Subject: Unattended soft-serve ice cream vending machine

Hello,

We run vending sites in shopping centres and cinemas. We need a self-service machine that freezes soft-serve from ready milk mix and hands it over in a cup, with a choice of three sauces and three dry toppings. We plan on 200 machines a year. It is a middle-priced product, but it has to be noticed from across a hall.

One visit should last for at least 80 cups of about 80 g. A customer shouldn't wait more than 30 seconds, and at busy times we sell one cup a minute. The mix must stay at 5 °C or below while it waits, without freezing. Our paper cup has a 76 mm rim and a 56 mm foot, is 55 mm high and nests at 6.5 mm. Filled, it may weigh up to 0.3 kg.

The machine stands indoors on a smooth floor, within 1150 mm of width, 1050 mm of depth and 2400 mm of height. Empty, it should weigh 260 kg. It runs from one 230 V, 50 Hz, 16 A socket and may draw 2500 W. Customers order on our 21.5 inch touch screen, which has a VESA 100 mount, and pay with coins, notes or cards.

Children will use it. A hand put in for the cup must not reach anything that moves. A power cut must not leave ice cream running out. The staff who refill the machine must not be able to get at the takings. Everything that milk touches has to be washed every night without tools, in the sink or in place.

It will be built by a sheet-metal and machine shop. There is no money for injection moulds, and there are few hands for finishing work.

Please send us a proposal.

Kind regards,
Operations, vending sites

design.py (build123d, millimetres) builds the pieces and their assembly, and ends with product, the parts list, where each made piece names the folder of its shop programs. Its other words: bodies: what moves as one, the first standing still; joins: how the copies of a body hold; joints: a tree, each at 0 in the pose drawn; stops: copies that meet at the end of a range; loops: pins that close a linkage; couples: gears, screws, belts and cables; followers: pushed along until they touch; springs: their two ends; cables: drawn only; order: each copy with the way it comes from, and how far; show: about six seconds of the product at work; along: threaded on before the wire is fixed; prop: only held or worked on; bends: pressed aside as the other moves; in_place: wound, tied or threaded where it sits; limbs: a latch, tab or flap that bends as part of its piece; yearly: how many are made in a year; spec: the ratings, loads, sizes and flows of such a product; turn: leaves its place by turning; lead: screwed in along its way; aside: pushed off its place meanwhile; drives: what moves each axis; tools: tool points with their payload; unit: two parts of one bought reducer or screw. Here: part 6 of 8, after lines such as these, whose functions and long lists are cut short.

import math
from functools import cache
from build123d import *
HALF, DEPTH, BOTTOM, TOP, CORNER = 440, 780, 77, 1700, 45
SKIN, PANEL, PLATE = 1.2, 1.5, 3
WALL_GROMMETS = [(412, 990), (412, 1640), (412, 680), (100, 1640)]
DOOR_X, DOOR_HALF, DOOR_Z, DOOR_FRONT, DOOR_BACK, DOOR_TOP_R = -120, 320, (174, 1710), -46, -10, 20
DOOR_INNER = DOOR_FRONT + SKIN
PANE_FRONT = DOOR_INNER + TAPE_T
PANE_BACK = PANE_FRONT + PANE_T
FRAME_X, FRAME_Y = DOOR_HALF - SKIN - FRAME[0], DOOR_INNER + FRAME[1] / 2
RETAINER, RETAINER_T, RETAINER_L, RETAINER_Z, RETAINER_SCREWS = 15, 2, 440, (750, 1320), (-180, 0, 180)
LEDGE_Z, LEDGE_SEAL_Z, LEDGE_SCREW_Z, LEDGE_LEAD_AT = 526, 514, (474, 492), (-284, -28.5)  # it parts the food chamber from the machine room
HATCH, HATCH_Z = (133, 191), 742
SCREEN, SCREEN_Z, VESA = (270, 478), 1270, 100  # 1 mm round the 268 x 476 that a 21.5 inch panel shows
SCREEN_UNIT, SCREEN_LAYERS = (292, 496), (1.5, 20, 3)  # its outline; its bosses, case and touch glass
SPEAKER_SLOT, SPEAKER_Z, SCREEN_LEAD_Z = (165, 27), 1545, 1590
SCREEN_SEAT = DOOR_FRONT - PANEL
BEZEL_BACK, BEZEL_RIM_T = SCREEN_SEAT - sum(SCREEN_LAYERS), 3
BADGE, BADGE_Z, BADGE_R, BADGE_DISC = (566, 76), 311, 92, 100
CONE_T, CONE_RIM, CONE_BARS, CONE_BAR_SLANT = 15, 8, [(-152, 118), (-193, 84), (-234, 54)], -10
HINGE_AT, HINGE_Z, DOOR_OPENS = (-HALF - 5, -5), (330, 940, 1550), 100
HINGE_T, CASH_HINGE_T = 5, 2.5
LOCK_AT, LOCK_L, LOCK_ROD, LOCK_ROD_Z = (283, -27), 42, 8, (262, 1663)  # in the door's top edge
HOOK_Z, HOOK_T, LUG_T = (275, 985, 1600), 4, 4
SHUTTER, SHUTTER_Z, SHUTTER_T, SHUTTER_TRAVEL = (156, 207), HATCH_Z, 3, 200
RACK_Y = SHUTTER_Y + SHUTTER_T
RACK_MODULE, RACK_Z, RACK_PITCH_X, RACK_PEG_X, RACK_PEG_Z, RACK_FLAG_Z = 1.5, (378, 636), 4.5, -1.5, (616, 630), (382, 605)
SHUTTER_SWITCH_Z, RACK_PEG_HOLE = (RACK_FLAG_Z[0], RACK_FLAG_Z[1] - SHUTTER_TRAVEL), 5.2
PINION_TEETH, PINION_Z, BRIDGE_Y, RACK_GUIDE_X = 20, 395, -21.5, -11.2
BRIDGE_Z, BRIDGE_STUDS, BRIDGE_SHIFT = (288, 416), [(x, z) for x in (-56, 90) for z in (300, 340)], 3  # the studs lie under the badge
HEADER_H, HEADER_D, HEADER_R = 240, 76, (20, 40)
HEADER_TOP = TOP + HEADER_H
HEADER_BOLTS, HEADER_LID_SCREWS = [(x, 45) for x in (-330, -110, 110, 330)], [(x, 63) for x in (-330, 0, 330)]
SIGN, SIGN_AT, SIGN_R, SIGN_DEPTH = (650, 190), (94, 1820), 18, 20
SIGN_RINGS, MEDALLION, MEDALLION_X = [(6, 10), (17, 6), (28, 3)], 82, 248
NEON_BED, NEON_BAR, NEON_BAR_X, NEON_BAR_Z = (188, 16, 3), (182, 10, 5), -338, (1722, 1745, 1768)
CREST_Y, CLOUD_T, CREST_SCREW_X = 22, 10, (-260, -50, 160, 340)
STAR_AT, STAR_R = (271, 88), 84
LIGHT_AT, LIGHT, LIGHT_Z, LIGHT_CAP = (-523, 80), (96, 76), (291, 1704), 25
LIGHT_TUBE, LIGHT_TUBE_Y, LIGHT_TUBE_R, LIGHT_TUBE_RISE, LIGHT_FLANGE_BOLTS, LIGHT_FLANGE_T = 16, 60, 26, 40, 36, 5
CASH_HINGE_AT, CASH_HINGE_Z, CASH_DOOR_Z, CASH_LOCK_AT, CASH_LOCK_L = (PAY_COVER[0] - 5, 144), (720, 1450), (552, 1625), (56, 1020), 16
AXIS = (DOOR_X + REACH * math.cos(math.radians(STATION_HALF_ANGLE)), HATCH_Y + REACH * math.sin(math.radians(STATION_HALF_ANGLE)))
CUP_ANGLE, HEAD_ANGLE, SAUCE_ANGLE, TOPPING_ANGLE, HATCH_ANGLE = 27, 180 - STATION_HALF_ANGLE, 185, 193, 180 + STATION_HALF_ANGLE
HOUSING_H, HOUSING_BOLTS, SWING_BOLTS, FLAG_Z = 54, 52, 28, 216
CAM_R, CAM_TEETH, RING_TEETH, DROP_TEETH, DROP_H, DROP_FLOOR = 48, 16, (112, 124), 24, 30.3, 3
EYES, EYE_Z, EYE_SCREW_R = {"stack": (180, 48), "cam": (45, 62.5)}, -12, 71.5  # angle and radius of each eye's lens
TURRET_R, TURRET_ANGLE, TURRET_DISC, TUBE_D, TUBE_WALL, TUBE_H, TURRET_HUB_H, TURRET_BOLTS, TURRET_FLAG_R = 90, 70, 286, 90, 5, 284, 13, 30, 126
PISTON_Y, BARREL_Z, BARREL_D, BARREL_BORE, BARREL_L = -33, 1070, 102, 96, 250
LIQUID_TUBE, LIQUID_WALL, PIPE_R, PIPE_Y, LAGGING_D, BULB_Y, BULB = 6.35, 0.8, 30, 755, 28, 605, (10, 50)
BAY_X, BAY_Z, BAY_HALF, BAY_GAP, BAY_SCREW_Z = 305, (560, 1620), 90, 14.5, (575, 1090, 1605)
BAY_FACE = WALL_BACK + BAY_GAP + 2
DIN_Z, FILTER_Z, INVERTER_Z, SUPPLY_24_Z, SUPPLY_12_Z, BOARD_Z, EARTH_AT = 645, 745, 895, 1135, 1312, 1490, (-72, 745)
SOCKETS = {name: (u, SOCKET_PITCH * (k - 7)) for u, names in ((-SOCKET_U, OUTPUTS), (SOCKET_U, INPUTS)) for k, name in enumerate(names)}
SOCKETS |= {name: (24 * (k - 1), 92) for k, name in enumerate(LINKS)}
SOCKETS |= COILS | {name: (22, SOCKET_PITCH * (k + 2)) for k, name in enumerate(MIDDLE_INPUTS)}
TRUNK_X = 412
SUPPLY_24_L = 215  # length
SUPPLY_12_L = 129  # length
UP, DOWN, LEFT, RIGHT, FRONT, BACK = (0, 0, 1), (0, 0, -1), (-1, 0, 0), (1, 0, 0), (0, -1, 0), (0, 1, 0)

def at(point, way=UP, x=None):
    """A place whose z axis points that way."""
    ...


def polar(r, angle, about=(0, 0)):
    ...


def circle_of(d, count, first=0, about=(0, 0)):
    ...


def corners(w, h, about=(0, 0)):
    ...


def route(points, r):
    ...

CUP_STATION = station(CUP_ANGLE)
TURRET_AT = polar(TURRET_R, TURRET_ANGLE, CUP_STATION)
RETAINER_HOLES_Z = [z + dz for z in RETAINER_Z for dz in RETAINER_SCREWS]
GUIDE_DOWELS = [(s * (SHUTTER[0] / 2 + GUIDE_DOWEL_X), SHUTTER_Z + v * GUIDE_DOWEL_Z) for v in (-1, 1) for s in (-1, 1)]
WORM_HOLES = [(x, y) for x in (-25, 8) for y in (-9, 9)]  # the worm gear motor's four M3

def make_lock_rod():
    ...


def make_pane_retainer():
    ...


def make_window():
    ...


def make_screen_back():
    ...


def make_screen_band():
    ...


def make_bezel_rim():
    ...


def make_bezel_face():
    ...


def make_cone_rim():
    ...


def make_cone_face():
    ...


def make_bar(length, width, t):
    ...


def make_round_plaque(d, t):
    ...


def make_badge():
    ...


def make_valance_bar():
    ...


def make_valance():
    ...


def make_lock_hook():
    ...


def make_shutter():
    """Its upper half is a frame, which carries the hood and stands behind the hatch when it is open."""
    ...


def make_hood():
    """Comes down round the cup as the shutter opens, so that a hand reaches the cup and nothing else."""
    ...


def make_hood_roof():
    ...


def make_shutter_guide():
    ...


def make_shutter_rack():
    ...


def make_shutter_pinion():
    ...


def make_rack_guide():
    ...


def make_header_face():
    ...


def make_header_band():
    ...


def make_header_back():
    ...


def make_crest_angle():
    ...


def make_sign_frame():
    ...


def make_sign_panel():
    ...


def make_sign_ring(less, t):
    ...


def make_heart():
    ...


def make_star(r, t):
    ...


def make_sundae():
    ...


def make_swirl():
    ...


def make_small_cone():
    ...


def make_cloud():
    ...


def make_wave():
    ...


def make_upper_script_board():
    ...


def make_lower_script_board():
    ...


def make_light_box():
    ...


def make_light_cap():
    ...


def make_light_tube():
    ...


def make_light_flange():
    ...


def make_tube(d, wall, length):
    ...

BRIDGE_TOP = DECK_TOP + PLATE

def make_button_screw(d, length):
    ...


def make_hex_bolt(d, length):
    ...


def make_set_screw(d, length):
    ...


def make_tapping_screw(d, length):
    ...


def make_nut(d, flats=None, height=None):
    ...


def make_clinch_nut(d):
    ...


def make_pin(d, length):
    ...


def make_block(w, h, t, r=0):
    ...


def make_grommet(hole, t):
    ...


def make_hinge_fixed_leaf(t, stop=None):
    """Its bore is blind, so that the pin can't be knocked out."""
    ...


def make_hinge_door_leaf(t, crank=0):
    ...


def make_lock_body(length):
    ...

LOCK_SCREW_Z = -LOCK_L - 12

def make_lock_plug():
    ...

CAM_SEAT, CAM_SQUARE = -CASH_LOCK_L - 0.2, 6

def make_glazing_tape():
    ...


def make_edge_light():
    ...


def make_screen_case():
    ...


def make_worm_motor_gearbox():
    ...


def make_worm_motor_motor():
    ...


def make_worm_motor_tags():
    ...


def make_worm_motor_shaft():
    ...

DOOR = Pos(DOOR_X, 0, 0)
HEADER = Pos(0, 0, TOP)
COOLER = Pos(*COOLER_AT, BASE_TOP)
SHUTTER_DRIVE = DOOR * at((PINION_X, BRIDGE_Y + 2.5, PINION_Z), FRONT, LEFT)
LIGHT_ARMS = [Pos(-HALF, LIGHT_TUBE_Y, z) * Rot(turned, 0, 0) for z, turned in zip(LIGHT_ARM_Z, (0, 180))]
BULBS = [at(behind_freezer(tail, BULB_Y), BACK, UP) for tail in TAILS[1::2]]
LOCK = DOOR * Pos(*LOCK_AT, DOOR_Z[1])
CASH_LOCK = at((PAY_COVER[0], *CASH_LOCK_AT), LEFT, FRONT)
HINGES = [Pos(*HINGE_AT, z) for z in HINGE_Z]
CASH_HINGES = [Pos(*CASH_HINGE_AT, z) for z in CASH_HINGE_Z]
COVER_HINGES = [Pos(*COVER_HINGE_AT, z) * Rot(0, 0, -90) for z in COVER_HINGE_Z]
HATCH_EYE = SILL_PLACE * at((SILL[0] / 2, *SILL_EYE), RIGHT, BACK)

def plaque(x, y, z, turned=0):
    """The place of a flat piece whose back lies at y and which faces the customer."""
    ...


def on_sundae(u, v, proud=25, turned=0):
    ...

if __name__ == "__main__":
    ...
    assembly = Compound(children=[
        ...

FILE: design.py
        *[DOOR * at((x, DOOR_INNER + 2.5, z), BACK) * make_tube(9, 2.35, 0.8) for x, z in BRIDGE_STUDS],  # Bridge washer
        *[DOOR * at((x, DOOR_INNER + 3.3, z), BACK, UP) * make_nut(4) for x, z in BRIDGE_STUDS],  # Nut M4
        DOOR * make_edge_light(),  # Door edge light-1
        DOOR * make_glazing_tape(),  # Glazing tape-1
        DOOR * make_window(),  # Window-1
        *[DOOR * Pos(s * FRAME_X, PANE_BACK, z) * Rot(0, a, 0) * make_pane_retainer() for s, a in ((-1, 0), (1, 180)) for z in RETAINER_Z],  # Pane retainer
        *[DOOR * at((s * (FRAME_X - RETAINER_T), FRAME_Y, z), (-s, 0, 0)) * make_tapping_screw(4.2, 9.5) for s in (-1, 1) for z in RETAINER_HOLES_Z],  # Retainer screw
        DOOR * make_screen_back(),  # Screen back-1
        DOOR * make_screen_band(),  # Screen band-1
        plaque(DOOR_X, SCREEN_SEAT, SCREEN_Z) * make_screen_case(),  # Screen-1
        plaque(DOOR_X, BEZEL_BACK + SCREEN_LAYERS[2], SCREEN_Z) * make_block(*SCREEN_UNIT, SCREEN_LAYERS[2], 4),  # Screen glass-1
        *[DOOR * at((x, DOOR_INNER, z), BACK) * make_button_screw(4, 10) for x, z in corners(VESA, VESA, (0, SCREEN_Z))],  # Screw M4x10
        DOOR * at((0, SCREEN_SEAT, SCREEN_LEAD_Z), BACK) * make_grommet(22, PANEL + SKIN),  # Screen grommet-1
        DOOR * make_bezel_rim(),  # Bezel rim-1

        DOOR * make_bezel_face(),  # Bezel face-1
        plaque(DOOR_X, BEZEL_BACK + 16, SPEAKER_Z) * make_block(176, 34, 16, 8),  # Speaker-1
        plaque(DOOR_X, PANE_FRONT, HATCH_Z) * make_cone_rim(),  # Cone rim-1
        plaque(DOOR_X, PANE_FRONT - CONE_T, HATCH_Z) * make_cone_face(),  # Cone face-1
        plaque(DOOR_X, PANE_FRONT - CONE_T - 3, HATCH_Z + CONE_BARS[0][0], CONE_BAR_SLANT) * make_bar(CONE_BARS[0][1], 10, 5),  # Long cone bar-1
        plaque(DOOR_X, PANE_FRONT - CONE_T - 3, HATCH_Z + CONE_BARS[1][0], CONE_BAR_SLANT) * make_bar(CONE_BARS[1][1], 10, 5),  # Middle cone bar-1
        plaque(DOOR_X, PANE_FRONT - CONE_T - 3, HATCH_Z + CONE_BARS[2][0], CONE_BAR_SLANT) * make_bar(CONE_BARS[2][1], 10, 5),  # Short cone bar-1
        plaque(DOOR_X, DOOR_FRONT, BADGE_Z) * make_badge(),  # Badge-1
        plaque(DOOR_X, DOOR_FRONT - 3, BADGE_Z) * make_round_plaque(BADGE_DISC, 15),  # Badge disc-1
        DOOR * make_valance_bar(),  # Valance bar-1
        DOOR * make_valance(),  # Valance-1
        *[place * make_hinge_fixed_leaf(HINGE_T) for place in HINGES + COVER_HINGES],  # Hinge fixed leaf
        *[place * make_hinge_door_leaf(HINGE_T) for place in HINGES],  # Hinge door leaf
        *[place * make_hinge_fixed_leaf(CASH_HINGE_T, DOOR_OPENS) for place in CASH_HINGES],  # Cash fixed leaf
        *[place * make_hinge_door_leaf(CASH_HINGE_T) for place in CASH_HINGES],  # Cash door leaf
        *[place * Pos(0, 0, -32) * make_pin(6.03, 70) for place in HINGES + COVER_HINGES + CASH_HINGES],  # Hinge pin
        LOCK * make_lock_body(LOCK_L),  # Lock-1
        LOCK * make_lock_plug(),  # Lock plug-1
        LOCK * at((0, 0, -SKIN), DOWN, RIGHT) * make_nut(19, 22, 4),  # Lock nut-4
        CASH_LOCK * at((0, 0, -PANEL), DOWN, BACK) * make_nut(19, 22, 4),  # Lock nut-5
        DOOR * Pos(*LOCK_AT, 0) * make_lock_rod(),  # Lock rod-1
        *[DOOR * Pos(*LOCK_AT, z) * make_lock_hook() for z in HOOK_Z],  # Lock hook
        LOCK * at((0, LOCK_ROD / 2 + 5, LOCK_SCREW_Z), BACK) * make_set_screw(4, 5),  # Set screw M4x5-2
        *[DOOR * Pos(0, PANE_BACK, SHUTTER_Z) * Rot(0, a, 0) * Pos(SHUTTER[0] / 2, 0, 0) * make_shutter_guide() for a in (0, 180)],  # Shutter guide
        *[DOOR * at((x, DOOR_FRONT if z > SHUTTER_Z else PANE_FRONT, z), BACK) * make_pin(4, 12) for x, z in GUIDE_DOWELS],  # Guide dowel
        plaque(DOOR_X, RACK_Y, 0) * make_shutter(),  # Shutter-1
        DOOR * make_hood(),  # Hood-1
        DOOR * make_hood_roof(),  # Hood roof-1
        DOOR * make_shutter_rack(),  # Shutter rack-1
        *[DOOR * at((RACK_PEG_X, RACK_Y + 9.4, z), BACK) * make_tapping_screw(2.9, 6.5) for z in RACK_FLAG_Z],  # Rack flag
        SHUTTER_DRIVE * make_worm_motor_gearbox(),  # Shutter gearbox-1
        SHUTTER_DRIVE * make_worm_motor_motor(),  # Shutter motor-1
        SHUTTER_DRIVE * make_worm_motor_tags(),  # Shutter motor tags-1
        SHUTTER_DRIVE * Rot(0, 0, 90) * make_worm_motor_shaft(),  # Shutter motor shaft-1
        SHUTTER_DRIVE * Pos(0, 0, 5) * make_shutter_pinion(),  # Shutter pinion-1
        *[SHUTTER_DRIVE * Pos(*p, 2.5) * make_button_screw(3, 6) for p in WORM_HOLES],  # Screw M3x6
        DOOR * at((RACK_GUIDE_X, BRIDGE_Y, PINION_Z), FRONT) * make_rack_guide(),  # Rack guide-1
        DOOR * at((RACK_GUIDE_X, BRIDGE_Y + 2.5, PINION_Z), BACK) * make_button_screw(4, 12),  # Screw M4x12-5
        *[DOOR * at((RACK_PEG_X, BRIDGE_Y, z), BACK) * make_pin(8, 30) for z in SHUTTER_SWITCH_Z],  # Shutter switch
        *[DOOR * at((RACK_PEG_X, BRIDGE_Y + 2.5, z), BACK, UP) * make_nut(8, 13, 4) for z in SHUTTER_SWITCH_Z],  # Sensor nut M8x1
        HEADER * make_header_face(),  # Header face-1
        HEADER * make_header_band(),  # Header band-1
        Pos(0, 0, HEADER_TOP) * make_crest_angle(),  # Crest angle-1
        HEADER * make_header_back(),  # Header back-1
        *[Pos(*p, TOP + SKIN) * make_clinch_nut(6) for p in HEADER_BOLTS],  # Header nut
        *[at((*p, TOP - PANEL), DOWN) * make_hex_bolt(6, 12) for p in HEADER_BOLTS],  # Header bolt
        *[at((*p, HEADER_TOP - 2 * SKIN), DOWN) * make_clinch_nut(4) for p in HEADER_LID_SCREWS],  # Clinch nut M4
        *[Pos(*p, HEADER_TOP) * make_button_screw(4, 8) for p in HEADER_LID_SCREWS],  # Screw M4x8
        plaque(SIGN_AT[0], SKIN + SIGN_DEPTH, SIGN_AT[1]) * make_sign_frame(),  # Sign frame-1
        plaque(SIGN_AT[0], SKIN + SIGN_DEPTH + 3, SIGN_AT[1]) * make_sign_panel(),  # Sign panel-1
        plaque(SIGN_AT[0], SKIN + SIGN_DEPTH, SIGN_AT[1]) * make_sign_ring(*SIGN_RINGS[0]),  # Outer sign ring-1
        plaque(SIGN_AT[0], SKIN + SIGN_DEPTH, SIGN_AT[1]) * make_sign_ring(*SIGN_RINGS[1]),  # Middle sign ring-1
        plaque(SIGN_AT[0], SKIN + SIGN_DEPTH, SIGN_AT[1]) * make_sign_ring(*SIGN_RINGS[2]),  # Inner sign ring-1
        *[plaque(SIGN_AT[0] + x, SKIN + SIGN_DEPTH, SIGN_AT[1]) * make_round_plaque(MEDALLION, 15) for x in (-MEDALLION_X, MEDALLION_X)],  # Medallion
        *[plaque(SIGN_AT[0] + x, SKIN + SIGN_DEPTH - 15, SIGN_AT[1]) * make_heart() for x in (-MEDALLION_X, MEDALLION_X)],  # Heart
        plaque(SIGN_AT[0], HEADER_D - SKIN, SIGN_AT[1]) * make_block(600, 14, 6),  # Header lamp-1
        *[plaque(NEON_BAR_X, 0, z) * make_bar(*NEON_BED) for z in NEON_BAR_Z],  # Neon bed
        *[plaque(NEON_BAR_X, -NEON_BED[2], z) * make_bar(*NEON_BAR) for z in NEON_BAR_Z[::2]],  # Pink neon bar
        plaque(NEON_BAR_X, -NEON_BED[2], NEON_BAR_Z[1]) * make_bar(*NEON_BAR),  # Blue neon bar-1
        on_sundae(0, 0, 0) * make_sundae(),  # Sundae-1
        on_sundae(0, 0) * make_swirl(),  # Swirl-1
        on_sundae(0, 0) * make_small_cone(),  # Small cone-1
        on_sundae(77, 273, turned=46) * make_bar(58, 19, 5),  # Spoon-1
        on_sundae(49, 175, 30) * make_star(39, 5),  # Small star-1
        on_sundae(-48, 226, 30) * make_round_plaque(44, 5),  # Cherry-1
        plaque(0, CREST_Y + CLOUD_T, HEADER_TOP) * make_cloud(),  # Cloud-1
        plaque(0, CREST_Y, HEADER_TOP) * make_wave(),  # Wave-1
        *[at((x, CREST_Y + CLOUD_T + 2, HEADER_TOP + 24), BACK) * make_button_screw(4, 10) for x in CREST_SCREW_X],  # Screw M4x10
        plaque(0, CREST_Y, HEADER_TOP) * make_upper_script_board(),  # Upper script board-1
        plaque(0, CREST_Y - 5, HEADER_TOP) * make_lower_script_board(),  # Lower script board-1
        plaque(STAR_AT[0], CREST_Y - 5, HEADER_TOP + STAR_AT[1]) * make_star(STAR_R, 15),  # Star-1
        plaque(STAR_AT[0], CREST_Y - 20, HEADER_TOP + STAR_AT[1]) * make_star(STAR_R - 18, 3),  # Star face-1
        Pos(*LIGHT_AT, 0) * make_light_box(),  # Light box-1
        *[Pos(*LIGHT_AT, z) * make_light_cap() for z in (LIGHT_Z[0] - LIGHT_CAP, LIGHT_Z[1])],  # Light cap
        *[place * make_light_tube() for place in LIGHT_ARMS],  # Light tube
        *[place * make_light_flange() for place in LIGHT_ARMS],  # Light flange
        plaque(LIGHT_AT[0], LIGHT_AT[1] + LIGHT[1] / 2 - 3, sum(LIGHT_Z) / 2) * make_block(14, 1380, 6),  # Side lamp-1
        *[arm * at((SKIN, 0, s * LIGHT_FLANGE_BOLTS / 2), RIGHT) * make_button_screw(5, 6) for arm in LIGHT_ARMS for s in (-1, 1)],  # Light screw
    ])


# ---------------------------------------------------------------- aids for the product's lists

def each(name, count, first=1):
    """So many copies in a row. A standard part has one name, wherever it is used."""
    return [f"{name}-{first + k}" for k in range(count)]


def thread(male, d, pitch, z0, z1, about=(0, 0)):
    return {"male": male, "d": d, "pitch": pitch, "from": [*about, z0], "to": [*about, z1]}


def joined(how, base, *others):
    return [[base, other, how] for other in others]


def put(way, travel, *copies):
    return {"put": list(copies), "from": way, "travel": travel}


def in_turn(way, travel, *copies):
    return [put(way, travel, copy) for copy in copies]


def steer(path, *copies):
    return {"put": list(copies), "path": path}


def group(name, first, *steps):
    return {"group": name, "steps": [{"put": first}, *steps]}


def bonded(k, way):
    """The steps that put an earth lead on its stud."""
    return in_turn(way, 15, f"Earth washer-{k + 1}", f"Bond tag-{k}", f"Bond nut-{k}")


def hinge(name, point, axis, on="frame", moves=None, **more):
    return {"name": name, "type": "hinge", "on": on, "moves": moves or name, "at": tuple(point), "axis": axis, **more}


def slide(name, point, axis, travel, on="frame", moves=None):
    return {"name": name, "type": "slide", "on": on, "moves": moves or name, "at": tuple(point), "axis": axis, "range": [0, travel]}


def drive(joint, fixed, moving, rated, peak, speed):
    return {"joint": joint, "by": [fixed, moving], "rated": rated, "peak": peak, "speed": speed}


_ = None  # in a cable's way, this coordinate stays as it was


def laid(body, points, r):
    """Straight runs through the points, with bends of radius r."""
    way = [Vector(points[0])]
    for point in points[1:]:
        step = Vector(*[old if new is None else new for old, new in zip(way[-1], point)])
        if (step - way[-1]).length > 0.01:
            way.append(step)
    edges = route(way, r)
    return [[body, tuple(edge @ t), tuple(edge % t)] for edge, t in [(edges[0], 0), *[(edge, 1) for edge in edges]]]


def cable(d, points, finish="black rubber", then=None, r=None):
    """A cable laid in the cabinet; it may go on, in a free loop, to a body that moves."""
    return {"d": d, "finish": finish, "through": laid("frame", points, r or 3.5 * d) + (laid(*then, r or 3.5 * d) if then else [])}


def lane(k, points):
    """Shifts a way to the k-th of sixteen places in a loom."""
    shift = [4.2 * (n % 4 - 1.5) for n in (k, k + k // 4, k // 4)]
    return [tuple(None if c is None else c + s for c, s in zip(point, shift)) for point in points]


def from_board(name):
    u, v = SOCKETS[name]
    return BAY_X - u, BAY_FACE + 16, BOARD_Z + v


def loom(trunk, *ends):
    """Leads from the board's sockets that share a trunk: (socket, its own last stretch, and that on a moving body)."""
    return [cable(4, [from_board(name), *lane(k, trunk), *last], then=then[0] if then else None) for k, (name, last, *then) in enumerate(ends)]


def via_grommet(k, y):
    x, z = WALL_GROMMETS[k]
    return [(_, y, _), (TRUNK_X, _, _), (_, _, z), (x, _, _)]


def to_door(k):
    """A lead's last stretch in the cabinet and its first on the door, beside the hinge."""
    z = 1596 + 6 * k
    return [(_, 110, _), (-200, _, z), (-300, _, _)], [(-340, -24, z)]


def door_lead(name, k, *last):
    before, after = to_door(k)
    return name, before, ("door", after + list(last))


def to_screen(side):
    return [(_, -56, _), (DOOR_X + 100 * side, _, SPEAKER_Z + 23), (_, _, SCREEN_Z + SCREEN_UNIT[1] / 2)]


def to_bulb(k):
    x, y, z = BULBS[k].position
    return [(x, _, _), (_, _, z + 24)]


def to_plug(plug):
    x, y, z = plug.position
    return [(x, _, _), (_, y, _), (_, _, z + 44)]


def past_freezer(k):
    """Down the back wall and forward under the deck's edge, where no hand or jug meets it."""
    return [(_, _, BARREL_Z + 276 - 5 * k), (30, _, _)]


def on_cooler(*points):
    return [tuple(None if c is None else c + o for c, o in zip(point, COOLER.position)) for point in points]


def down_the_door(k, *last):
    x, y = polar(2.4, 90 + 120 * k, LEDGE_LEAD_AT)
    return [(-300, _, _), (_, y, 1640 + 6 * k), (DOOR_X + x, _, _), (_, _, 330 + 6 * k), *last]


ONE_CUP = 360 * CAM_TEETH / RING_TEETH[0] * RING_TEETH[1] / DROP_TEETH  # degrees at the dropper's motor
OUT_OF_FRONT, OUT_OF_REAR, TO_MIDDLE = (0, -700, 0), (0, 800, 0), (-300, 0, 0)
SWING = {name: angle - CUP_ANGLE for name, angle in (("head", HEAD_ANGLE), ("sauce", SAUCE_ANGLE), ("topping", TOPPING_ANGLE), ("hatch", HATCH_ANGLE))}
LIFT_X, LIFT_Y = AXIS
CUP_X, CUP_Y = CUP_STATION
TURRET_SWITCH_AT = polar(TURRET_FLAG_R, TURRET_ANGLE, TURRET_AT)
SUPPLY_24_EDGE, SUPPLY_12_EDGE = SUPPLY_24_Z - SUPPLY_24_L / 2 + 2, BAY_X + SUPPLY_12_L / 2 - 2
EARTH = "#9acd32 plastic"
RAISED = ["Lift carriage-1", "Carriage bracket-1", *each("Carriage screw", 4), "Lead nut-1", *each("Cap screw M3x8", 4, 5), "Swing motor-1", "Swing motor shaft-1", *each("Screw M3x8", 4),
          "Swing housing-1", *each("Swing bearing outer", 2), *each("Swing bearing inner", 2)]
STACK_EYE_END, CAM_EYE_END = (polar(r + 30, angle, CUP_STATION) for angle, r in EYES.values())
BULB_TAIL_Y = BULB_Y + BULB[1] - 5
HOPPER_TOP_Z = BARREL_Z + BRIDGE_TOP
HATCH_EYE_END = tuple((HATCH_EYE * Pos(0, 0, 44.3)).position)

product = {
    "name": "Soft-serve ice cream vending machine",
    "yearly": 200,
    "pieces": {
        "Base": {"folder": "base", "material": "mild steel S235", "finish": "white paint"},
        "Base beam": {"folder": "base_beam", "material": "mild steel S235", "finish": "white paint"},
        "Right skin": {"folder": "right_skin", "material": "steel DC01", "finish": "white paint"},
        "Left skin": {"folder": "left_skin", "material": "steel DC01", "finish": "white paint"},
        "Hinge post": {"folder": "hinge_post", "material": "mild steel S235", "finish": "white paint"},
        "Column post": {"folder": "column_post", "material": "mild steel S235", "finish": "white paint"},
        "Strike post": {"folder": "strike_post", "material": "mild steel S235", "finish": "white paint"},
        "Short strike post": {"folder": "short_strike_post", "material": "mild steel S235", "finish": "white paint"},
        "Rear post": {"folder": "rear_post", "material": "mild steel S235", "finish": "white paint"},
        "Cross beam": {"folder": "cross_beam", "material": "mild steel S235", "finish": "white paint"},
        "Chamber floor": {"folder": "chamber_floor", "material": "steel DC01", "finish": "#d8509c paint"},
        "Floor rim": {"folder": "floor_rim", "material": "mild steel S235", "finish": "#d8509c paint"},
        "Stay beam": {"folder": "stay_beam", "material": "mild steel S235", "finish": "white paint"},
        "Back wall": {"folder": "back_wall", "material": "steel DC01", "finish": "#d8509c paint"},
        "Upright": {"folder": "upright", "material": "mild steel S235", "finish": "white paint"},
        "Valve bracket": {"folder": "valve_bracket", "material": "mild steel S235", "finish": "white paint"},
        "Pipe bracket": {"folder": "pipe_bracket", "material": "mild steel S235", "finish": "white paint"},
        "Bay floor": {"folder": "bay_floor", "material": "steel DC01", "finish": "white paint"},
        "Leak shelf": {"folder": "leak_shelf", "material": "steel DC01", "finish": "#d8509c paint"},
        "Leak tray": {"bought": "gastronorm pan GN 1/9 x 65, polypropylene", "material": "PP", "finish": "#d8509c plastic", "grams": 60},
        "Baffle": {"folder": "baffle", "material": "steel DC01", "finish": "white paint"},
        "Baffle seal": {"bought": "self-adhesive EPDM foam strip 10 x 12, 1.3 m", "material": "foam", "finish": "black rubber", "grams": 20},
        "Baffle grommet": {"bought": "rubber grommet for a 32 mm hole", "material": "rubber", "finish": "black rubber"},
        "Liner": {"folder": "liner", "material": "steel DC01", "finish": "#d8509c paint"},
        "Cup shelf": {"folder": "cup_shelf", "material": "mild steel S235", "finish": "#d8509c paint"},
        "Pump bracket": {"folder": "pump_bracket", "material": "steel DC01", "finish": "#d8509c paint"},
        "Clinch nut M4": {"bought": "CLINCH M4"},
        "Bottle rack": {"folder": "bottle_rack", "material": "steel DC01", "finish": "#d8509c paint"},
        "Front panel": {"folder": "front_panel", "material": "steel DC01", "finish": "white paint"},
        "Rear frame": {"folder": "rear_frame", "material": "steel DC01", "finish": "white paint"},
        "Roof": {"folder": "roof", "material": "steel DC01", "finish": "white paint"},
        "Rear cover": {"folder": "rear_cover", "material": "steel DC01", "finish": "white paint"},
        "Cover hinge leaf": {"bought": "weld-on steel hinge 76 x 40 x 5, 60 kg: inner leaf, cranked for a door that lies on", "material": "steel", "finish": "white paint"},
        "Cover lock": {"bought": "cam lock 19 x 16, quarter turn, keyed alike", "material": "zinc", "finish": "chrome", "threads": [thread(True, 19, 1, 0, -CASH_LOCK_L)]},
        "Cover lock plug": {"bought": "cam lock 19 x 16, quarter turn, keyed alike", "material": "zinc", "finish": "chrome", "threads": [thread(True, 4, 0.7, CAM_SEAT - 2, CAM_SEAT - 7)]},
        "Cover lock cam": {"bought": "cranked lock cam 35, grip 8, square hole", "material": "steel", "finish": "zinc steel"},
        "Lock nut": {"bought": "cam lock nut M19 x 1", "material": "steel", "finish": "zinc steel", "threads": [thread(False, 19, 1, 0, 4)]},
        "Nut M4": {"bought": "ISO4032 M4"},
        "Clinch stud M4": {"bought": "self-clinching flush stud M4 x 12", "material": "mild steel S235", "finish": "white paint", "threads": [thread(True, 4, 0.7, 2, 12)]},
        "Bay standoff": {"bought": "self-clinching standoff M4 x 16", "material": "mild steel S235", "finish": "zinc steel", "threads": [thread(False, 4, 0.7, 0, PANEL + BAY_GAP)]},
        "Floor nut": {"bought": "CLINCH M5"},
        "Coin grommet": {"bought": "rubber grommet for a 40 mm hole", "material": "rubber", "finish": "black rubber"},
        "Roof grommet": {"bought": "rubber grommet for a 20 mm hole", "material": "rubber", "finish": "black rubber"},
        "Header grommet": {"bought": "rubber grommet for a 10 mm hole", "material": "rubber", "finish": "black rubber"},
        "Wall grommet": {"bought": "rubber grommet for a 32 mm hole", "material": "rubber", "finish": "black rubber"},
        "Castor fork": {"bought": "low machine castor with brake and double ball race, cast nylon wheel 55 x 24 on ball bearings, plate 60 x 60 x 4, 180 kg", "material": "steel", "finish": "zinc steel", "grams": 400},
        "Castor wheel": {"bought": "low machine castor with brake and double ball race, cast nylon wheel 55 x 24 on ball bearings, plate 60 x 60 x 4, 180 kg", "material": "PA6", "finish": "white plastic", "grams": 85},
        "Bolt M6x16": {"bought": "ISO4017 M6x16"},
        "Castor nut": {"bought": "ISO7040 M6"},
        "Air filter": {"bought": "washable condenser filter mesh, 2 mm", "material": "PP", "finish": "black plastic", "grams": 40},
        "Filter frame": {"folder": "filter_frame", "material": "galvanised steel DX51D", "finish": "zinc steel"},
        "Filter screw": {"bought": "knurled thumb screw DIN 464 M3 x 8, A2", "material": "stainless steel 304", "finish": "stainless steel", "threads": [thread(True, 3, 0.5, 0, -8)]},
        "Drip pan": {"bought": "gastronorm pan GN 1/4 x 65, polypropylene", "material": "PP", "finish": "#d8509c plastic", "grams": 150},
        "Condenser": {"bought": "refrigeration condensing unit R404A, 230 V, 1400 W at -10 C, with motor protector and pressure switch", "material": "zinc steel", "finish": "zinc steel", "grams": 12850},
        "Condenser fan": {"bought": "refrigeration condensing unit R404A, 230 V, 1400 W at -10 C, with motor protector and pressure switch", "material": "aluminium", "finish": "aluminium", "grams": 152},
        "Compressor": {"bought": "refrigeration condensing unit R404A, 230 V, 1400 W at -10 C, with motor protector and pressure switch", "material": "mild steel S235", "finish": "black steel", "grams": 15500},
        "Condenser pipes": {"bought": "refrigeration condensing unit R404A, 230 V, 1400 W at -10 C, with motor protector and pressure switch", "material": "copper", "finish": "copper", "grams": 498},
        "Pressure switch": {"bought": "refrigeration condensing unit R404A, 230 V, 1400 W at -10 C, with motor protector and pressure switch", "material": "steel", "finish": "grey paint", "grams": 500},
        "Bypass line": {"folder": "bypass_line", "material": "copper", "finish": "copper"},
        "Bypass valve": {"bought": "hot gas bypass regulator R404A, angle, solder 1/4, 1.3 kW, opens under 1.5 bar of suction (-25 C)", "material": "brass", "finish": "brass", "grams": 300},
        "Liquid socket": {"bought": "copper solder coupling 1/4", "material": "copper", "finish": "copper"},
        "Condenser bolt": {"bought": "ISO4017 M8x16"},
        "Nyloc nut M8": {"bought": "ISO7040 M8"},
        "Liquid line": {"folder": "liquid_line", "material": "copper", "finish": "copper"},
        "Suction line": {"folder": "suction_line", "material": "copper", "finish": "copper"},
        "Liquid branch": {"folder": "liquid_branch", "material": "copper", "finish": "copper"},
        "Liquid nipple": {"folder": "liquid_nipple", "material": "copper", "finish": "copper"},
        "Hopper feed": {"folder": "hopper_feed", "material": "copper", "finish": "copper"},
        "Liquid tee": {"bought": "copper solder tee 1/4", "material": "copper", "finish": "copper"},
        "Solenoid valve": {"bought": "refrigerant solenoid valve, normally shut, solder 1/4, with foot, coil 24 V 8 W", "material": "brass", "finish": "brass", "grams": 290},
        "Expansion valve": {"bought": "thermostatic expansion valve R404A, angle, solder 1/4 x 3/8, with its orifice", "material": "brass", "finish": "brass", "grams": 160},
        "Valve bulb": {"bought": "sensing bulb 10 x 50 with its spring clip, as supplied on the expansion valve's capillary", "material": "copper", "finish": "copper", "grams": 20},
        "Barrel suction": {"folder": "barrel_suction", "material": "copper", "finish": "copper"},
        "Hopper suction": {"folder": "hopper_suction", "material": "copper", "finish": "copper"},
        "Suction tee": {"bought": "copper solder tee 3/8", "material": "copper", "finish": "copper"},
        "Pressure regulator": {"bought": "evaporator pressure regulator R404A, angle, solder 3/8, set to 4.1 bar (-5 C)", "material": "brass", "finish": "brass", "grams": 300},
        "Lagging": {"bought": "slit closed-cell pipe insulation 10 x 9, self-adhesive, 1.7 m, and 1.2 m of its tape", "material": "foam", "finish": "black rubber", "grams": 82},
        "Suction clip": {"bought": "half saddle pipe clip 28 x 12", "material": "steel", "finish": "zinc steel"},
        "Liquid clip": {"bought": "half saddle pipe clip 1/4 x 12, nylon", "material": "PA6", "finish": "black plastic"},
        "Suction socket": {"bought": "copper solder coupling 3/8", "material": "copper", "finish": "copper"},
        "Barrel": {"folder": "barrel", "material": "stainless steel 304", "finish": "stainless steel"},
        "Barrel cap": {"folder": "barrel_cap", "material": "stainless steel 304", "finish": "stainless steel"},
        "Shaft bush": {"bought": "flanged polymer plain bearing 18 x 20 x 8, food grade", "material": "acetal (POM)", "finish": "white plastic"},
        "Drain tube": {"folder": "drain_tube", "material": "stainless steel 304", "finish": "stainless steel"},
        "Freezer face": {"folder": "freezer_face", "material": "stainless steel 304", "finish": "stainless steel"},
        "Freezer back": {"folder": "freezer_back", "material": "stainless steel 304", "finish": "stainless steel"},
        "Freezer shell": {"folder": "freezer_shell", "material": "stainless steel 304", "finish": "stainless steel"},
        "Evaporator": {"folder": "evaporator", "material": "copper", "finish": "copper"},
        "Hopper coil": {"folder": "hopper_coil", "material": "copper", "finish": "copper"},
        "Feed tube": {"folder": "feed_tube", "material": "stainless steel 304", "finish": "stainless steel"},
        "Hopper floor": {"folder": "hopper_floor", "material": "stainless steel 304", "finish": "stainless steel"},
        "Hopper wall": {"folder": "hopper_wall", "material": "stainless steel 304", "finish": "stainless steel"},
        "Hopper deck": {"folder": "hopper_deck", "material": "stainless steel 304", "finish": "stainless steel"},
        "Hopper stud": {"bought": "weld stud M4 x 12", "material": "stainless steel 304", "finish": "steel", "threads": [thread(True, 4, 0.7, 1, 12)]},
        "Actuator lug": {"folder": "actuator_lug", "material": "stainless steel 304", "finish": "stainless steel"},
        "Freezer door stud": {"bought": "weld stud M8 x 45", "material": "stainless steel 304", "finish": "steel", "threads": [thread(True, 8, 1.25, 1, 45)]},
        "Tray stud": {"bought": "weld stud M5 x 12", "material": "stainless steel 304", "finish": "steel", "threads": [thread(True, 5, 0.8, 1, 12)]},
        "Foam": {"bought": "two-part polyurethane resin, poured, foams to 40 kg/m3", "material": "polyurethane resin foam", "finish": "#e8dca0 plastic", "grams": 590},
        "Probe well": {"folder": "probe_well", "material": "stainless steel 304", "finish": "stainless steel"},
        "Switch well": {"folder": "switch_well", "material": "stainless steel 304", "finish": "stainless steel"},
        "Barrel probe": {"bought": "NTC temperature probe 10k, sleeve 6 x 30", "material": "stainless steel 304", "finish": "stainless steel", "grams": 5},
        "Hopper probe": {"bought": "NTC temperature probe 10k, sleeve 6 x 30", "material": "stainless steel 304", "finish": "stainless steel", "grams": 5},
        "Freezer door switch": {"bought": "reed switch, smooth barrel 6 x 30, 24 V", "material": "ABS", "finish": "black plastic", "grams": 4},
        "Freezer bolt": {"bought": "ISO4017 M8x25"},
        "Reducer case": {"bought": "worm reducer size 050, 10:1, 72 N m, output flange, 15 mm hexagon bore, IEC 80 B14 input", "material": "aluminium", "finish": "#3868b0 paint", "grams": 2200},
        "Reducer wheel": {"bought": "worm reducer size 050, 10:1, 72 N m, output flange, 15 mm hexagon bore, IEC 80 B14 input", "material": "bronze", "finish": "bronze", "grams": 850},
        "Reducer worm": {"bought": "worm reducer size 050, 10:1, 72 N m, output flange, 15 mm hexagon bore, IEC 80 B14 input", "material": "steel", "finish": "steel", "grams": 420},
        "Reducer washer": {"bought": "pair of wedge lock washers M6, 6.5 x 10.8 x 1.8", "material": "steel", "finish": "zinc steel"},
        "Beater motor": {"bought": "IEC induction motor 80 B14, 0.75 kW, 1400 rpm, 230/400 V", "material": "aluminium", "finish": "grey paint", "grams": 8360, "threads": [{"male": False, "d": 6, "pitch": 1, "from": [35.355, 35.355, 0.0], "to": [35.355, 35.355, -12.0]}, {"male": False, "d": 6, "pitch": 1, "from": [-35.355, 35.355, 0.0], "to": [-35.355, 35.355, -12.0]}, {"male": False, "d": 6, "pitch": 1, "from": [-35.355, -35.355, 0.0], "to": [-35.355, -35.355, -12.0]}, {"male": False, "d": 6, "pitch": 1, "from": [35.355, -35.355, 0.0], "to": [35.355, -35.355, -12.0]}]},
        "Beater motor cowl": {"bought": "IEC induction motor 80 B14, 0.75 kW, 1400 rpm, 230/400 V", "material": "mild steel", "finish": "black paint", "grams": 285},
        "Beater motor shaft": {"bought": "IEC induction motor 80 B14, 0.75 kW, 1400 rpm, 230/400 V", "material": "steel C45", "finish": "steel", "grams": 855, "threads": [{"male": False, "d": 6, "pitch": 1, "from": [0.0, 0.0, 40.0], "to": [0.0, 0.0, 28.0]}]},
        "Drive shaft": {"folder": "drive_shaft", "material": "stainless steel 304", "finish": "stainless steel"},
        "Boot seal": {"bought": "soft-serve drive shaft bellows seal 18 mm, 21 long, fitted at 13 to 18, food-grade EPDM", "material": "rubber EPDM", "finish": "black rubber"},
        "Beater core": {"folder": "beater_core", "material": "stainless steel 304", "finish": "stainless steel"},
        "Beater hub": {"folder": "beater_hub", "material": "stainless steel 304", "finish": "stainless steel"},
        "Beater spider": {"folder": "beater_spider", "material": "stainless steel 304", "finish": "stainless steel"},
        "Beater rod": {"folder": "beater_rod", "material": "stainless steel 304", "finish": "stainless steel"},
        "Beater flight": {"folder": "beater_flight", "material": "stainless steel 304", "finish": "stainless steel"},
        "Scraper": {"folder": "scraper", "material": "acetal (POM)", "finish": "white plastic"},
        "Freezer door": {"folder": "freezer_door", "material": "acetal (POM)", "finish": "white plastic"},
        "Freezer door seal": {"bought": "ORING 104x3", "material": "silicone"},
        "Freezer door magnet": {"bought": "threaded actuating magnet M6 x 8, in a stainless case", "material": "stainless steel 304", "finish": "stainless steel", "threads": [thread(True, 6, 1, 0, -8)]},
        "Stud nut": {"bought": "DIN466 M8", "material": "stainless steel 304"},
        "Nozzle": {"folder": "nozzle", "material": "acetal (POM)", "finish": "white plastic"},
        "Nozzle seal": {"bought": "flat seal 26 x 32 x 1.5, food-grade silicone", "material": "silicone", "finish": "white rubber"},
        "Nozzle stud": {"bought": "ISO4026 M4x20", "material": "stainless steel 304"},
        "Knurled nut M4": {"bought": "DIN466 M4", "material": "stainless steel 304"},
        "Piston": {"folder": "piston", "material": "stainless steel 304", "finish": "stainless steel"},
        "Piston seal": {"bought": "ORING 20.5x2.5", "material": "silicone"},
        "Valve actuator": {"bought": "inline ball screw actuator 28 mm, 24 V 1.2 A, 300 N, 15 mm/s, stroke 50, back-driven by 35 N, with end stops and a signal switch at full reach", "material": "aluminium", "finish": "aluminium", "grams": 380},
        "Valve actuator rod": {"bought": "inline ball screw actuator 28 mm, 24 V 1.2 A, 300 N, 15 mm/s, stroke 50, back-driven by 35 N, with end stops and a signal switch at full reach", "material": "stainless steel 304", "finish": "stainless steel", "grams": 50},
        "Valve spring": {"folder": "valve_spring", "material": "stainless steel 304", "finish": "stainless steel"},
        "Spring seat": {"folder": "spring_seat", "material": "stainless steel 304", "finish": "stainless steel"},
        "Spring seat screw": {"bought": "ISO4026 M4x12", "material": "stainless steel 304"},
        "Piston screw": {"bought": "knurled thumb screw DIN 464 M6 x 25, A2", "material": "stainless steel 304", "finish": "stainless steel", "threads": [thread(True, 6, 1, 0, -25)]},
        "Actuator bolt": {"bought": "ISO4762 M6x60"},
        "Actuator nut": {"bought": "DIN466 M6"},
        "Air tube": {"folder": "air_tube", "material": "stainless steel 304", "finish": "stainless steel"},
        "Air tube seal": {"bought": "ORING 9.5x2", "material": "silicone"},
        "Hopper bridge": {"folder": "hopper_bridge", "material": "stainless steel 304", "finish": "stainless steel"},
        "Agitator gland": {"folder": "agitator_gland", "material": "stainless steel 304", "finish": "stainless steel"},
        "Agitator seal": {"bought": "rotary shaft seal 10 x 22 x 7, food-grade FKM, stainless spring", "material": "rubber FKM", "finish": "black rubber"},
        "Agitator stand": {"folder": "agitator_stand", "material": "stainless steel 304", "finish": "stainless steel"},
        "Agitator motor": {"bought": "gear motor 37 mm, 24 V, 60 rpm, 0.5 N m", "material": "steel", "finish": "zinc steel", "grams": 158, "threads": [{"male": False, "d": 3, "pitch": 0.5, "from": [13.423, 0.75, 0.0], "to": [13.423, 0.75, -3.0]}, {"male": False, "d": 3, "pitch": 0.5, "from": [0.0, 8.5, 0.0], "to": [0.0, 8.5, -3.0]}, {"male": False, "d": 3, "pitch": 0.5, "from": [-13.423, 0.75, 0.0], "to": [-13.423, 0.75, -3.0]}, {"male": False, "d": 3, "pitch": 0.5, "from": [-13.423, -14.75, 0.0], "to": [-13.423, -14.75, -3.0]}, {"male": False, "d": 3, "pitch": 0.5, "from": [0.0, -22.5, 0.0], "to": [0.0, -22.5, -3.0]}, {"male": False, "d": 3, "pitch": 0.5, "from": [13.423, -14.75, 0.0], "to": [13.423, -14.75, -3.0]}]},
        "Agitator motor shaft": {"bought": "gear motor 37 mm, 24 V, 60 rpm, 0.5 N m", "material": "steel", "finish": "steel", "grams": 7},
        "Gear motor screw": {"bought": "ISO7380 M3x4", "material": "stainless steel 304"},
        "Agitator coupling": {"folder": "agitator_coupling", "material": "stainless steel 304", "finish": "stainless steel"},
        "Agitator shaft": {"folder": "agitator_shaft", "material": "stainless steel 304", "finish": "stainless steel"},
        "Agitator paddle": {"folder": "agitator_paddle", "material": "stainless steel 304", "finish": "stainless steel"},
        "Set screw M4x6": {"bought": "ISO4026 M4x6", "material": "stainless steel 304"},
        "Paddle screw": {"bought": "knurled thumb screw DIN 464 M4 x 16, A2", "material": "stainless steel 304", "finish": "stainless steel", "threads": [thread(True, 4, 0.7, 0, -16)]},
        "Level probe": {"bought": "conductive level probe, plain stainless rod 6 x 190 in an insulated M8 x 1 fitting with plug, IP68, 24 V", "material": "stainless steel 304", "finish": "stainless steel", "grams": 55, "threads": [thread(True, 8, 1, 0, 20)]},
        "Full probe": {"bought": "conductive level probe, plain stainless rod 6 x 35 in an insulated M8 x 1 fitting with plug, IP68, 24 V", "material": "stainless steel 304", "finish": "stainless steel", "grams": 20, "threads": [thread(True, 8, 1, 0, 20)]},

        "Motor plug": {"bought": "panel plug M8 x 1, keyed, 3 poles, 4 A, IP67", "material": "brass", "finish": "nickel", "grams": 8, "threads": [thread(True, 8, 1, 0, 20)]},
        "Hopper lid": {"folder": "hopper_lid", "material": "stainless steel 304", "finish": "stainless steel"},
        "Stainless nut M8x1": {"bought": "ISO4035 M8x1", "material": "stainless steel 304"},
        "Lead socket": {"bought": "moulded cable socket M8 x 1, keyed, 3 poles, 4 A, IP67", "material": "TPU", "finish": "black plastic", "grams": 6, "threads": [thread(False, 8, 1, 0, -8)]},
        "Filler neck": {"folder": "filler_neck", "material": "stainless steel 304", "finish": "stainless steel"},
        "Filler tray": {"folder": "filler_tray", "material": "stainless steel 304", "finish": "stainless steel"},
        "Filler cover": {"folder": "filler_cover", "material": "stainless steel 304", "finish": "stainless steel"},
        "Filler saddle": {"folder": "filler_saddle", "material": "stainless steel 304", "finish": "stainless steel"},
        "Lift plate": {"folder": "lift_plate", "material": "mild steel S235", "finish": "#d8509c paint"},
        "Mast": {"folder": "mast", "material": "mild steel S235", "finish": "#d8509c paint"},
        "Lift motor shelf": {"folder": "lift_motor_shelf", "material": "mild steel S235", "finish": "#d8509c paint"},
        "Lift plate screw": {"bought": "ISO7380 M5x10"},
        "Column bush": {"folder": "column_bush", "material": "acetal (POM)", "finish": "white plastic"},
        "Screw cup": {"folder": "screw_cup", "material": "acetal (POM)", "finish": "white plastic"},
        "Bush screw": {"bought": "button head screw M3 x 10 with a captive 9 mm washer, A2", "material": "stainless steel 304", "finish": "stainless steel", "threads": [thread(True, 3, 0.5, 0, -9.2)]},
        "Lift stop": {"folder": "lift_stop", "material": "acetal (POM)", "finish": "white plastic"},
        "Lift rail": {"bought": "profile rail and carriage miniature 15, long, 320 long, 6.37 kN", "material": "bearing steel", "finish": "ground steel", "grams": 340},
        "Lift carriage": {"bought": "profile rail and carriage miniature 15, long, 320 long, 6.37 kN", "material": "bearing steel", "finish": "ground steel", "grams": 92, "threads": [{"male": False, "d": 3, "pitch": 0.5, "from": [-12.5, -12.5, 16.0], "to": [-12.5, -12.5, 12.0]}, {"male": False, "d": 3, "pitch": 0.5, "from": [-12.5, 12.5, 16.0], "to": [-12.5, 12.5, 12.0]}, {"male": False, "d": 3, "pitch": 0.5, "from": [12.5, -12.5, 16.0], "to": [12.5, -12.5, 12.0]}, {"male": False, "d": 3, "pitch": 0.5, "from": [12.5, 12.5, 16.0], "to": [12.5, 12.5, 12.0]}]},
        "Cap screw M3x10": {"bought": "ISO4762 M3x10"},
        "Lift motor": {"bought": "lead screw stepper motor 17 x 48 with power-off brake 24 V 4 W 0.3 N m, Tr8 x 8, 370 long", "material": "die-cast aluminium", "finish": "aluminium", "grams": 54, "threads": [{"male": False, "d": 3, "pitch": 0.5, "from": [-15.5, -15.5, 0.0], "to": [-15.5, -15.5, -4.5]}, {"male": False, "d": 3, "pitch": 0.5, "from": [-15.5, 15.5, 0.0], "to": [-15.5, 15.5, -4.5]}, {"male": False, "d": 3, "pitch": 0.5, "from": [15.5, -15.5, 0.0], "to": [15.5, -15.5, -4.5]}, {"male": False, "d": 3, "pitch": 0.5, "from": [15.5, 15.5, 0.0], "to": [15.5, 15.5, -4.5]}]},
        "Lift motor stator": {"bought": "lead screw stepper motor 17 x 48 with power-off brake 24 V 4 W 0.3 N m, Tr8 x 8, 370 long", "material": "laminated steel", "finish": "black paint", "grams": 310},
        "Lift brake": {"bought": "lead screw stepper motor 17 x 48 with power-off brake 24 V 4 W 0.3 N m, Tr8 x 8, 370 long", "material": "steel", "finish": "black steel", "grams": 170},
        "Lead screw": {"bought": "lead screw stepper motor 17 x 48 with power-off brake 24 V 4 W 0.3 N m, Tr8 x 8, 370 long", "material": "stainless steel 304", "finish": "rolled steel", "grams": 121},
        "Lead nut": {"bought": "lead screw stepper motor 17 x 48 with power-off brake 24 V 4 W 0.3 N m, Tr8 x 8, 370 long", "material": "brass", "finish": "brass", "grams": 14},
        "Cap screw M3x8": {"bought": "ISO4762 M3x8"},
        "Lift switch": {"bought": "inductive switch M8 x 1 x 30, 24 V", "material": "brass", "finish": "nickel", "grams": 10, "threads": [thread(True, 8, 1, 0, 30)]},
        "Carriage bracket": {"folder": "carriage_bracket", "material": "mild steel S235", "finish": "zinc steel"},
        "Carriage screw": {"bought": "ISO4762 M3x6"},
        "Swing motor": {"bought": "NEMA 17 stepper 1.7 A, 0.45 N m, with planetary gearbox 36 mm, 10:1", "material": "steel", "finish": "black steel", "grams": 560, "threads": [thread(False, 3, 0.5, 0, -7, p) for p in circle_of(SWING_BOLTS, 4)]},
        "Swing motor shaft": {"bought": "NEMA 17 stepper 1.7 A, 0.45 N m, with planetary gearbox 36 mm, 10:1", "material": "steel", "finish": "steel", "grams": 15},
        "Screw M3x8": {"bought": "ISO7380 M3x8"},
        "Swing housing": {"folder": "swing_housing", "material": "aluminium 6061-T6", "finish": "aluminium"},
        "Swing bearing outer": {"bought": "BEARING 6903"},
        "Swing bearing inner": {"bought": "BEARING 6903"},
        "Sensor nut M8x1": {"bought": "ISO4035 M8x1"},
        "Swing switch": {"bought": "inductive switch M8 x 1 x 30, 24 V", "material": "brass", "finish": "nickel", "grams": 10, "threads": [thread(True, 8, 1, 0, 30)]},
        "Column": {"folder": "column", "material": "stainless steel 304", "finish": "stainless steel"},
        "Column set screw": {"bought": "ISO4026 M4x10"},
        "Arm hub": {"folder": "arm_hub", "material": "aluminium 6061-T6", "finish": "aluminium"},
        "Hub pin": {"bought": "spring pin ISO 8752 5 x 40, A2", "material": "stainless steel 304", "finish": "stainless steel"},
        "Arm": {"folder": "arm", "material": "stainless steel 304", "finish": "stainless steel"},
        "Arm screw": {"bought": "ISO7380 M4x12", "material": "stainless steel 304"},
        "Cup": {"bought": "paper ice cream cup 150 ml, rim 76", "material": "card", "finish": "#7fd0f0 plastic", "grams": 5, "prop": True},
        "Dropper housing": {"folder": "dropper_housing", "material": "PA12", "finish": "dark grey plastic"},
        "Drop ring": {"folder": "drop_ring", "material": "PA12", "finish": "white plastic"},
        "Drop cam": {"folder": "drop_cam", "material": "PA12", "finish": "white plastic"},
        "Drop pinion": {"folder": "drop_pinion", "material": "PA12", "finish": "white plastic"},
        "Drop gearbox": {"bought": "worm gear motor 24 V 30 rpm, 0.5 N m, 46 x 32, shaft 6 mm", "material": "zinc alloy", "finish": "zinc alloy", "grams": 95, "threads": [{"male": False, "d": 3, "pitch": 0.5, "from": [-25.0, -9.0, 0.0], "to": [-25.0, -9.0, -5.0]}, {"male": False, "d": 3, "pitch": 0.5, "from": [-25.0, 9.0, 0.0], "to": [-25.0, 9.0, -5.0]}, {"male": False, "d": 3, "pitch": 0.5, "from": [8.0, -9.0, 0.0], "to": [8.0, -9.0, -5.0]}, {"male": False, "d": 3, "pitch": 0.5, "from": [8.0, 9.0, 0.0], "to": [8.0, 9.0, -5.0]}]},
        "Drop motor": {"bought": "worm gear motor 24 V 30 rpm, 0.5 N m, 46 x 32, shaft 6 mm", "material": "nickel steel", "finish": "nickel", "grams": 52},
        "Drop motor tags": {"bought": "worm gear motor 24 V 30 rpm, 0.5 N m, 46 x 32, shaft 6 mm", "material": "brass", "finish": "brass", "grams": 0.22},
        "Drop motor shaft": {"bought": "worm gear motor 24 V 30 rpm, 0.5 N m, 46 x 32, shaft 6 mm", "material": "steel", "finish": "steel", "grams": 8.6},
        "Screw M3x6": {"bought": "ISO7380 M3x6"},
        "Stack eye": {"bought": "infrared sensor, smooth barrel 8 x 30, 24 V", "material": "brass", "finish": "nickel", "grams": 10},
        "Cam eye": {"bought": "infrared sensor, smooth barrel 8 x 30, 24 V", "material": "brass", "finish": "nickel", "grams": 10},
        "Eye screw": {"bought": "TAPPING 2.9x6.5"},
        "Turret rest": {"folder": "turret_rest", "material": "acetal (POM)", "finish": "white plastic"},
        "Screw M4x12": {"bought": "ISO7380 M4x12"},
        "Turret gearbox": {"bought": "worm gear motor 24 V 10 rpm, 1 N m, 46 x 32, shaft 6 mm", "material": "zinc alloy", "finish": "zinc alloy", "grams": 95, "threads": [{"male": False, "d": 3, "pitch": 0.5, "from": [-25.0, -9.0, 0.0], "to": [-25.0, -9.0, -5.0]}, {"male": False, "d": 3, "pitch": 0.5, "from": [-25.0, 9.0, 0.0], "to": [-25.0, 9.0, -5.0]}, {"male": False, "d": 3, "pitch": 0.5, "from": [8.0, -9.0, 0.0], "to": [8.0, -9.0, -5.0]}, {"male": False, "d": 3, "pitch": 0.5, "from": [8.0, 9.0, 0.0], "to": [8.0, 9.0, -5.0]}]},
        "Turret motor": {"bought": "worm gear motor 24 V 10 rpm, 1 N m, 46 x 32, shaft 6 mm", "material": "nickel steel", "finish": "nickel", "grams": 52},
        "Turret motor tags": {"bought": "worm gear motor 24 V 10 rpm, 1 N m, 46 x 32, shaft 6 mm", "material": "brass", "finish": "brass", "grams": 0.22},
        "Turret motor shaft": {"bought": "worm gear motor 24 V 10 rpm, 1 N m, 46 x 32, shaft 6 mm", "material": "steel", "finish": "steel", "grams": 8.6},
        "Turret hub": {"folder": "turret_hub", "material": "aluminium 6061-T6", "finish": "aluminium"},
        "Set screw M4x5": {"bought": "ISO4026 M4x5"},
        "Turret base": {"folder": "turret_base", "material": "acrylic", "finish": "black plastic"},
        "Turret top": {"folder": "turret_top", "material": "acrylic", "finish": "clear"},
        "Cup tube": {"folder": "cup_tube", "material": "acrylic", "finish": "clear"},
        "Turret screw": {"bought": "ISO7380 M4x14"},
        "Turret flag": {"bought": "ISO4762 M4x8"},
        "Turret switch": {"bought": "inductive switch M8 x 1 x 30, 24 V", "material": "brass", "finish": "nickel", "grams": 10, "threads": [thread(True, 8, 1, 0, 30)]},
        "Cup stack": {"bought": "sleeve of 30 paper ice cream cups 150 ml, rim 76", "material": "card", "finish": "#7fd0f0 plastic", "grams": 150, "prop": True},
        "Topping tray": {"folder": "topping_tray", "material": "stainless steel 304", "finish": "stainless steel"},
        "Weld nut M4": {"bought": "hexagon weld nut DIN 929 M4, A2", "material": "stainless steel 304", "finish": "stainless steel", "threads": [thread(False, 4, 0.7, -0.55, 3.5)]},
        "Tray nut": {"bought": "ISO4032 M5"},
        "Auger motor": {"bought": "gear motor 37 mm, 24 V, 60 rpm, 0.5 N m", "material": "steel", "finish": "zinc steel", "grams": 158, "threads": [{"male": False, "d": 3, "pitch": 0.5, "from": [13.423, 0.75, 0.0], "to": [13.423, 0.75, -3.0]}, {"male": False, "d": 3, "pitch": 0.5, "from": [0.0, 8.5, 0.0], "to": [0.0, 8.5, -3.0]}, {"male": False, "d": 3, "pitch": 0.5, "from": [-13.423, 0.75, 0.0], "to": [-13.423, 0.75, -3.0]}, {"male": False, "d": 3, "pitch": 0.5, "from": [-13.423, -14.75, 0.0], "to": [-13.423, -14.75, -3.0]}, {"male": False, "d": 3, "pitch": 0.5, "from": [0.0, -22.5, 0.0], "to": [0.0, -22.5, -3.0]}, {"male": False, "d": 3, "pitch": 0.5, "from": [13.423, -14.75, 0.0], "to": [13.423, -14.75, -3.0]}]},
        "Auger motor shaft": {"bought": "gear motor 37 mm, 24 V, 60 rpm, 0.5 N m", "material": "steel", "finish": "steel", "grams": 7},
        "Topping trough": {"folder": "topping_trough", "material": "stainless steel 304", "finish": "stainless steel"},
        "Topping front": {"folder": "topping_front", "material": "stainless steel 304", "finish": "stainless steel"},
        "Topping back": {"folder": "topping_back", "material": "stainless steel 304", "finish": "stainless steel"},
        "Topping spout": {"folder": "topping_spout", "material": "stainless steel 304", "finish": "stainless steel"},
        "Spout weir": {"folder": "spout_weir", "material": "stainless steel 304", "finish": "stainless steel"},
        "Topping lid": {"folder": "topping_lid", "material": "stainless steel 304", "finish": "stainless steel"},
        "Thumb screw M4x8": {"bought": "knurled thumb screw DIN 464 M4 x 8, A2", "material": "stainless steel 304", "finish": "stainless steel", "threads": [thread(True, 4, 0.7, 0, -8)]},
        "Auger hub": {"folder": "auger_hub", "material": "stainless steel 304", "finish": "stainless steel"},
        "Auger coil": {"folder": "auger_coil", "material": "stainless steel 304", "finish": "stainless steel"},
        "Left funnel slope": {"folder": "left_funnel_slope", "material": "stainless steel 304", "finish": "stainless steel"},
        "Right funnel slope": {"folder": "right_funnel_slope", "material": "stainless steel 304", "finish": "stainless steel"},
        "Funnel side": {"folder": "funnel_side", "material": "stainless steel 304", "finish": "stainless steel"},
        "Sauce bracket": {"folder": "sauce_bracket", "material": "stainless steel 304", "finish": "stainless steel"},
        "Cowl half": {"folder": "cowl_half", "material": "steel DC01", "finish": "#d8509c paint"},
        "Sauce nozzle": {"bought": "barbed nozzle M8 x 1, bore 5, for 8 mm hose, stainless", "material": "stainless steel 304", "finish": "stainless steel", "threads": [thread(True, 8, 1, 0, -8)]},
        "Sauce pump": {"bought": "peristaltic pump with gear motor 24 V 0.4 A, 100 rpm, 120 ml/min, silicone tube, 8 mm barbs", "material": "PP", "finish": "white plastic", "grams": 210},
        "Sauce pump rotor": {"bought": "peristaltic pump with gear motor 24 V 0.4 A, 100 rpm, 120 ml/min, silicone tube, 8 mm barbs", "material": "acetal (POM)", "finish": "black plastic", "grams": 15},
        "Pump screw": {"bought": "ISO4762 M4x30"},
        "Sauce bottle": {"bought": "sauce bottle 0.55 l with hose cap, polypropylene", "material": "PP", "finish": "white plastic", "grams": 45},
        "Payment backing": {"folder": "payment_backing", "material": "acrylic", "finish": "#2a2a30 plastic"},
        "Payment plate": {"folder": "payment_plate", "material": "acrylic", "finish": "#f8f23a plastic"},
        "Payment ring": {"folder": "payment_ring", "material": "acrylic", "finish": "#4fe8f0 plastic"},
        "Note acceptor": {"bought": "banknote acceptor with upstacker for 200 notes, MDB, 24 V 10 W", "material": "ABS", "finish": "#333333 plastic", "grams": 1100},
        "Card reader": {"bought": "card and QR code reader, MDB, 24 V 4 W", "material": "ABS", "finish": "#333333 plastic", "grams": 330},
        "Coin acceptor": {"bought": "coin acceptor with round entry and electric return, MDB, 24 V 3 W", "material": "ABS", "finish": "#333333 plastic", "grams": 350},
        "Return button": {"bought": "panel push button 16 mm, momentary, 24 V", "material": "brass", "finish": "black steel", "grams": 18, "threads": [thread(True, 16, 1, 0, -22)]},
        "Button nut": {"bought": "panel nut M16 x 1", "material": "brass", "finish": "nickel", "threads": [thread(False, 16, 1, 0, 3)]},
        "Payment cover": {"folder": "payment_cover", "material": "steel DC01", "finish": "#d8509c paint"},
        "Cash door": {"folder": "cash_door", "material": "steel DC01", "finish": "#d8509c paint"},
        "Cash lock": {"bought": "cam lock 19 x 16, quarter turn, 2 keys", "material": "zinc", "finish": "chrome", "threads": [thread(True, 19, 1, 0, -CASH_LOCK_L)]},
        "Cash lock plug": {"bought": "cam lock 19 x 16, quarter turn, 2 keys", "material": "zinc", "finish": "chrome", "threads": [thread(True, 4, 0.7, CAM_SEAT - 2, CAM_SEAT - 7)]},
        "Cash lock cam": {"bought": "cranked lock cam 35, square hole", "material": "steel", "finish": "zinc steel"},
        "Sill": {"folder": "sill", "material": "steel DC01", "finish": "#d8509c paint"},
        "Sill stand": {"folder": "sill_stand", "material": "steel DC01", "finish": "#d8509c paint"},
        "Cup eye": {"bought": "infrared sensor M8 x 1 x 30, 24 V", "material": "brass", "finish": "nickel", "grams": 10, "threads": [thread(True, 8, 1, 0, 30)]},
        "Hatch eye": {"bought": "diffuse infrared sensor M18 x 1 x 50, range set to 120 mm, 24 V", "material": "ABS", "finish": "black plastic", "grams": 20, "threads": [thread(True, 18, 1, 0, 50)]},
        "Hatch eye nut": {"bought": "sensor nut M18 x 1", "material": "brass", "finish": "nickel", "threads": [thread(False, 18, 1, 0, 4)]},
        "Cash box": {"bought": "coin box 120 x 62 x 150", "material": "ABS", "finish": "black plastic"},
        "Door switch": {"bought": "inductive safety switch, sensing distance 4 mm, M8 x 1 x 60, 24 V", "material": "brass", "finish": "nickel", "grams": 20, "threads": [thread(True, 8, 1, 0, 60)]},
        "Service key": {"bought": "key switch 19 mm, spring return, 24 V 4 A", "material": "zinc", "finish": "chrome", "grams": 45, "threads": [thread(True, 19, 1, 0, -20)]},
        "Pocket frame": {"folder": "pocket_frame", "material": "steel DC01", "finish": "#f5ee32 paint"},
        "Pocket wall": {"folder": "pocket_wall", "material": "steel DC01", "finish": "#f5ee32 paint"},
        "Pocket floor": {"folder": "pocket_floor", "material": "steel DC01", "finish": "#f5ee32 paint"},
        "Pocket hood": {"folder": "pocket_hood", "material": "steel DC01", "finish": "#f5ee32 paint"},
        "Nut M3": {"bought": "ISO4032 M3"},
        "Electrical plate": {"folder": "electrical_plate", "material": "galvanised steel DX51D", "finish": "zinc steel"},
        "Screw M4x10": {"bought": "ISO7380 M4x10"},
        "DIN rail": {"bought": "mounting rail EN 60715 35 x 7.5, 164 long", "material": "steel", "finish": "zinc steel"},
        "Screw M4x6": {"bought": "ISO7380 M4x6"},
        "Breaker": {"bought": "circuit breaker C16 with 30 mA residual current trip, 230 V", "material": "PA6", "finish": "light grey plastic", "grams": 220},
        "Contactor": {"bought": "compressor contactor 230 V 12 A, coil 24 V DC", "material": "PA6", "finish": "dark grey plastic", "grams": 480},
        "Terminal block": {"bought": "rail terminal block, live, neutral and earth, 230 V 24 A", "material": "PA6", "finish": "grey plastic", "grams": 70},
        "Mains filter": {"bought": "mains filter 250 V 16 A", "material": "steel", "finish": "nickel", "grams": 210},
        "Earth tag": {"bought": "ring terminal M4, 2.5 mm2, protective earth", "material": "copper", "finish": "tin"},
        "Earth washer": {"bought": "toothed lock washer DIN 6797 A 4.3", "material": "spring steel", "finish": "zinc steel"},
        "Earth screw": {"bought": "ISO7380 M4x6"},
        "Bond stud": {"bought": "self-clinching flush stud M4 x 12", "material": "mild steel S235", "finish": "white paint", "threads": [thread(True, 4, 0.7, 2, 12)]},
        "Bond tag": {"bought": "ring terminal M4, 2.5 mm2, protective earth", "material": "copper", "finish": "tin"},
        "Bond nut": {"bought": "ISO4032 M4"},
        "Inverter": {"bought": "frequency inverter 0.75 kW, 230 V one phase in, 4.2 A three phase out", "material": "ABS", "finish": "dark grey plastic", "grams": 1100},
        "Screw M4x8": {"bought": "ISO7380 M4x8"},
        "Supply 24 V": {"bought": "enclosed power supply 24 V 200 W, 8.8 A, 215 x 115 x 30", "material": "aluminium", "finish": "aluminium", "grams": 660, "threads": [{"male": False, "d": 4, "pitch": 0.7, "from": [-75.0, -25.0, 0.0], "to": [-75.0, -25.0, 4.0]}, {"male": False, "d": 4, "pitch": 0.7, "from": [-75.0, 25.0, 0.0], "to": [-75.0, 25.0, 4.0]}, {"male": False, "d": 4, "pitch": 0.7, "from": [75.0, -25.0, 0.0], "to": [75.0, -25.0, 4.0]}, {"male": False, "d": 4, "pitch": 0.7, "from": [75.0, 25.0, 0.0], "to": [75.0, 25.0, 4.0]}]},
        "Supply 24 V cover": {"bought": "enclosed power supply 24 V 200 W, 8.8 A, 215 x 115 x 30", "material": "pc", "finish": "clear", "grams": 2.6},
        "Supply 24 V screw": {"bought": "ISO7380 M4x5"},
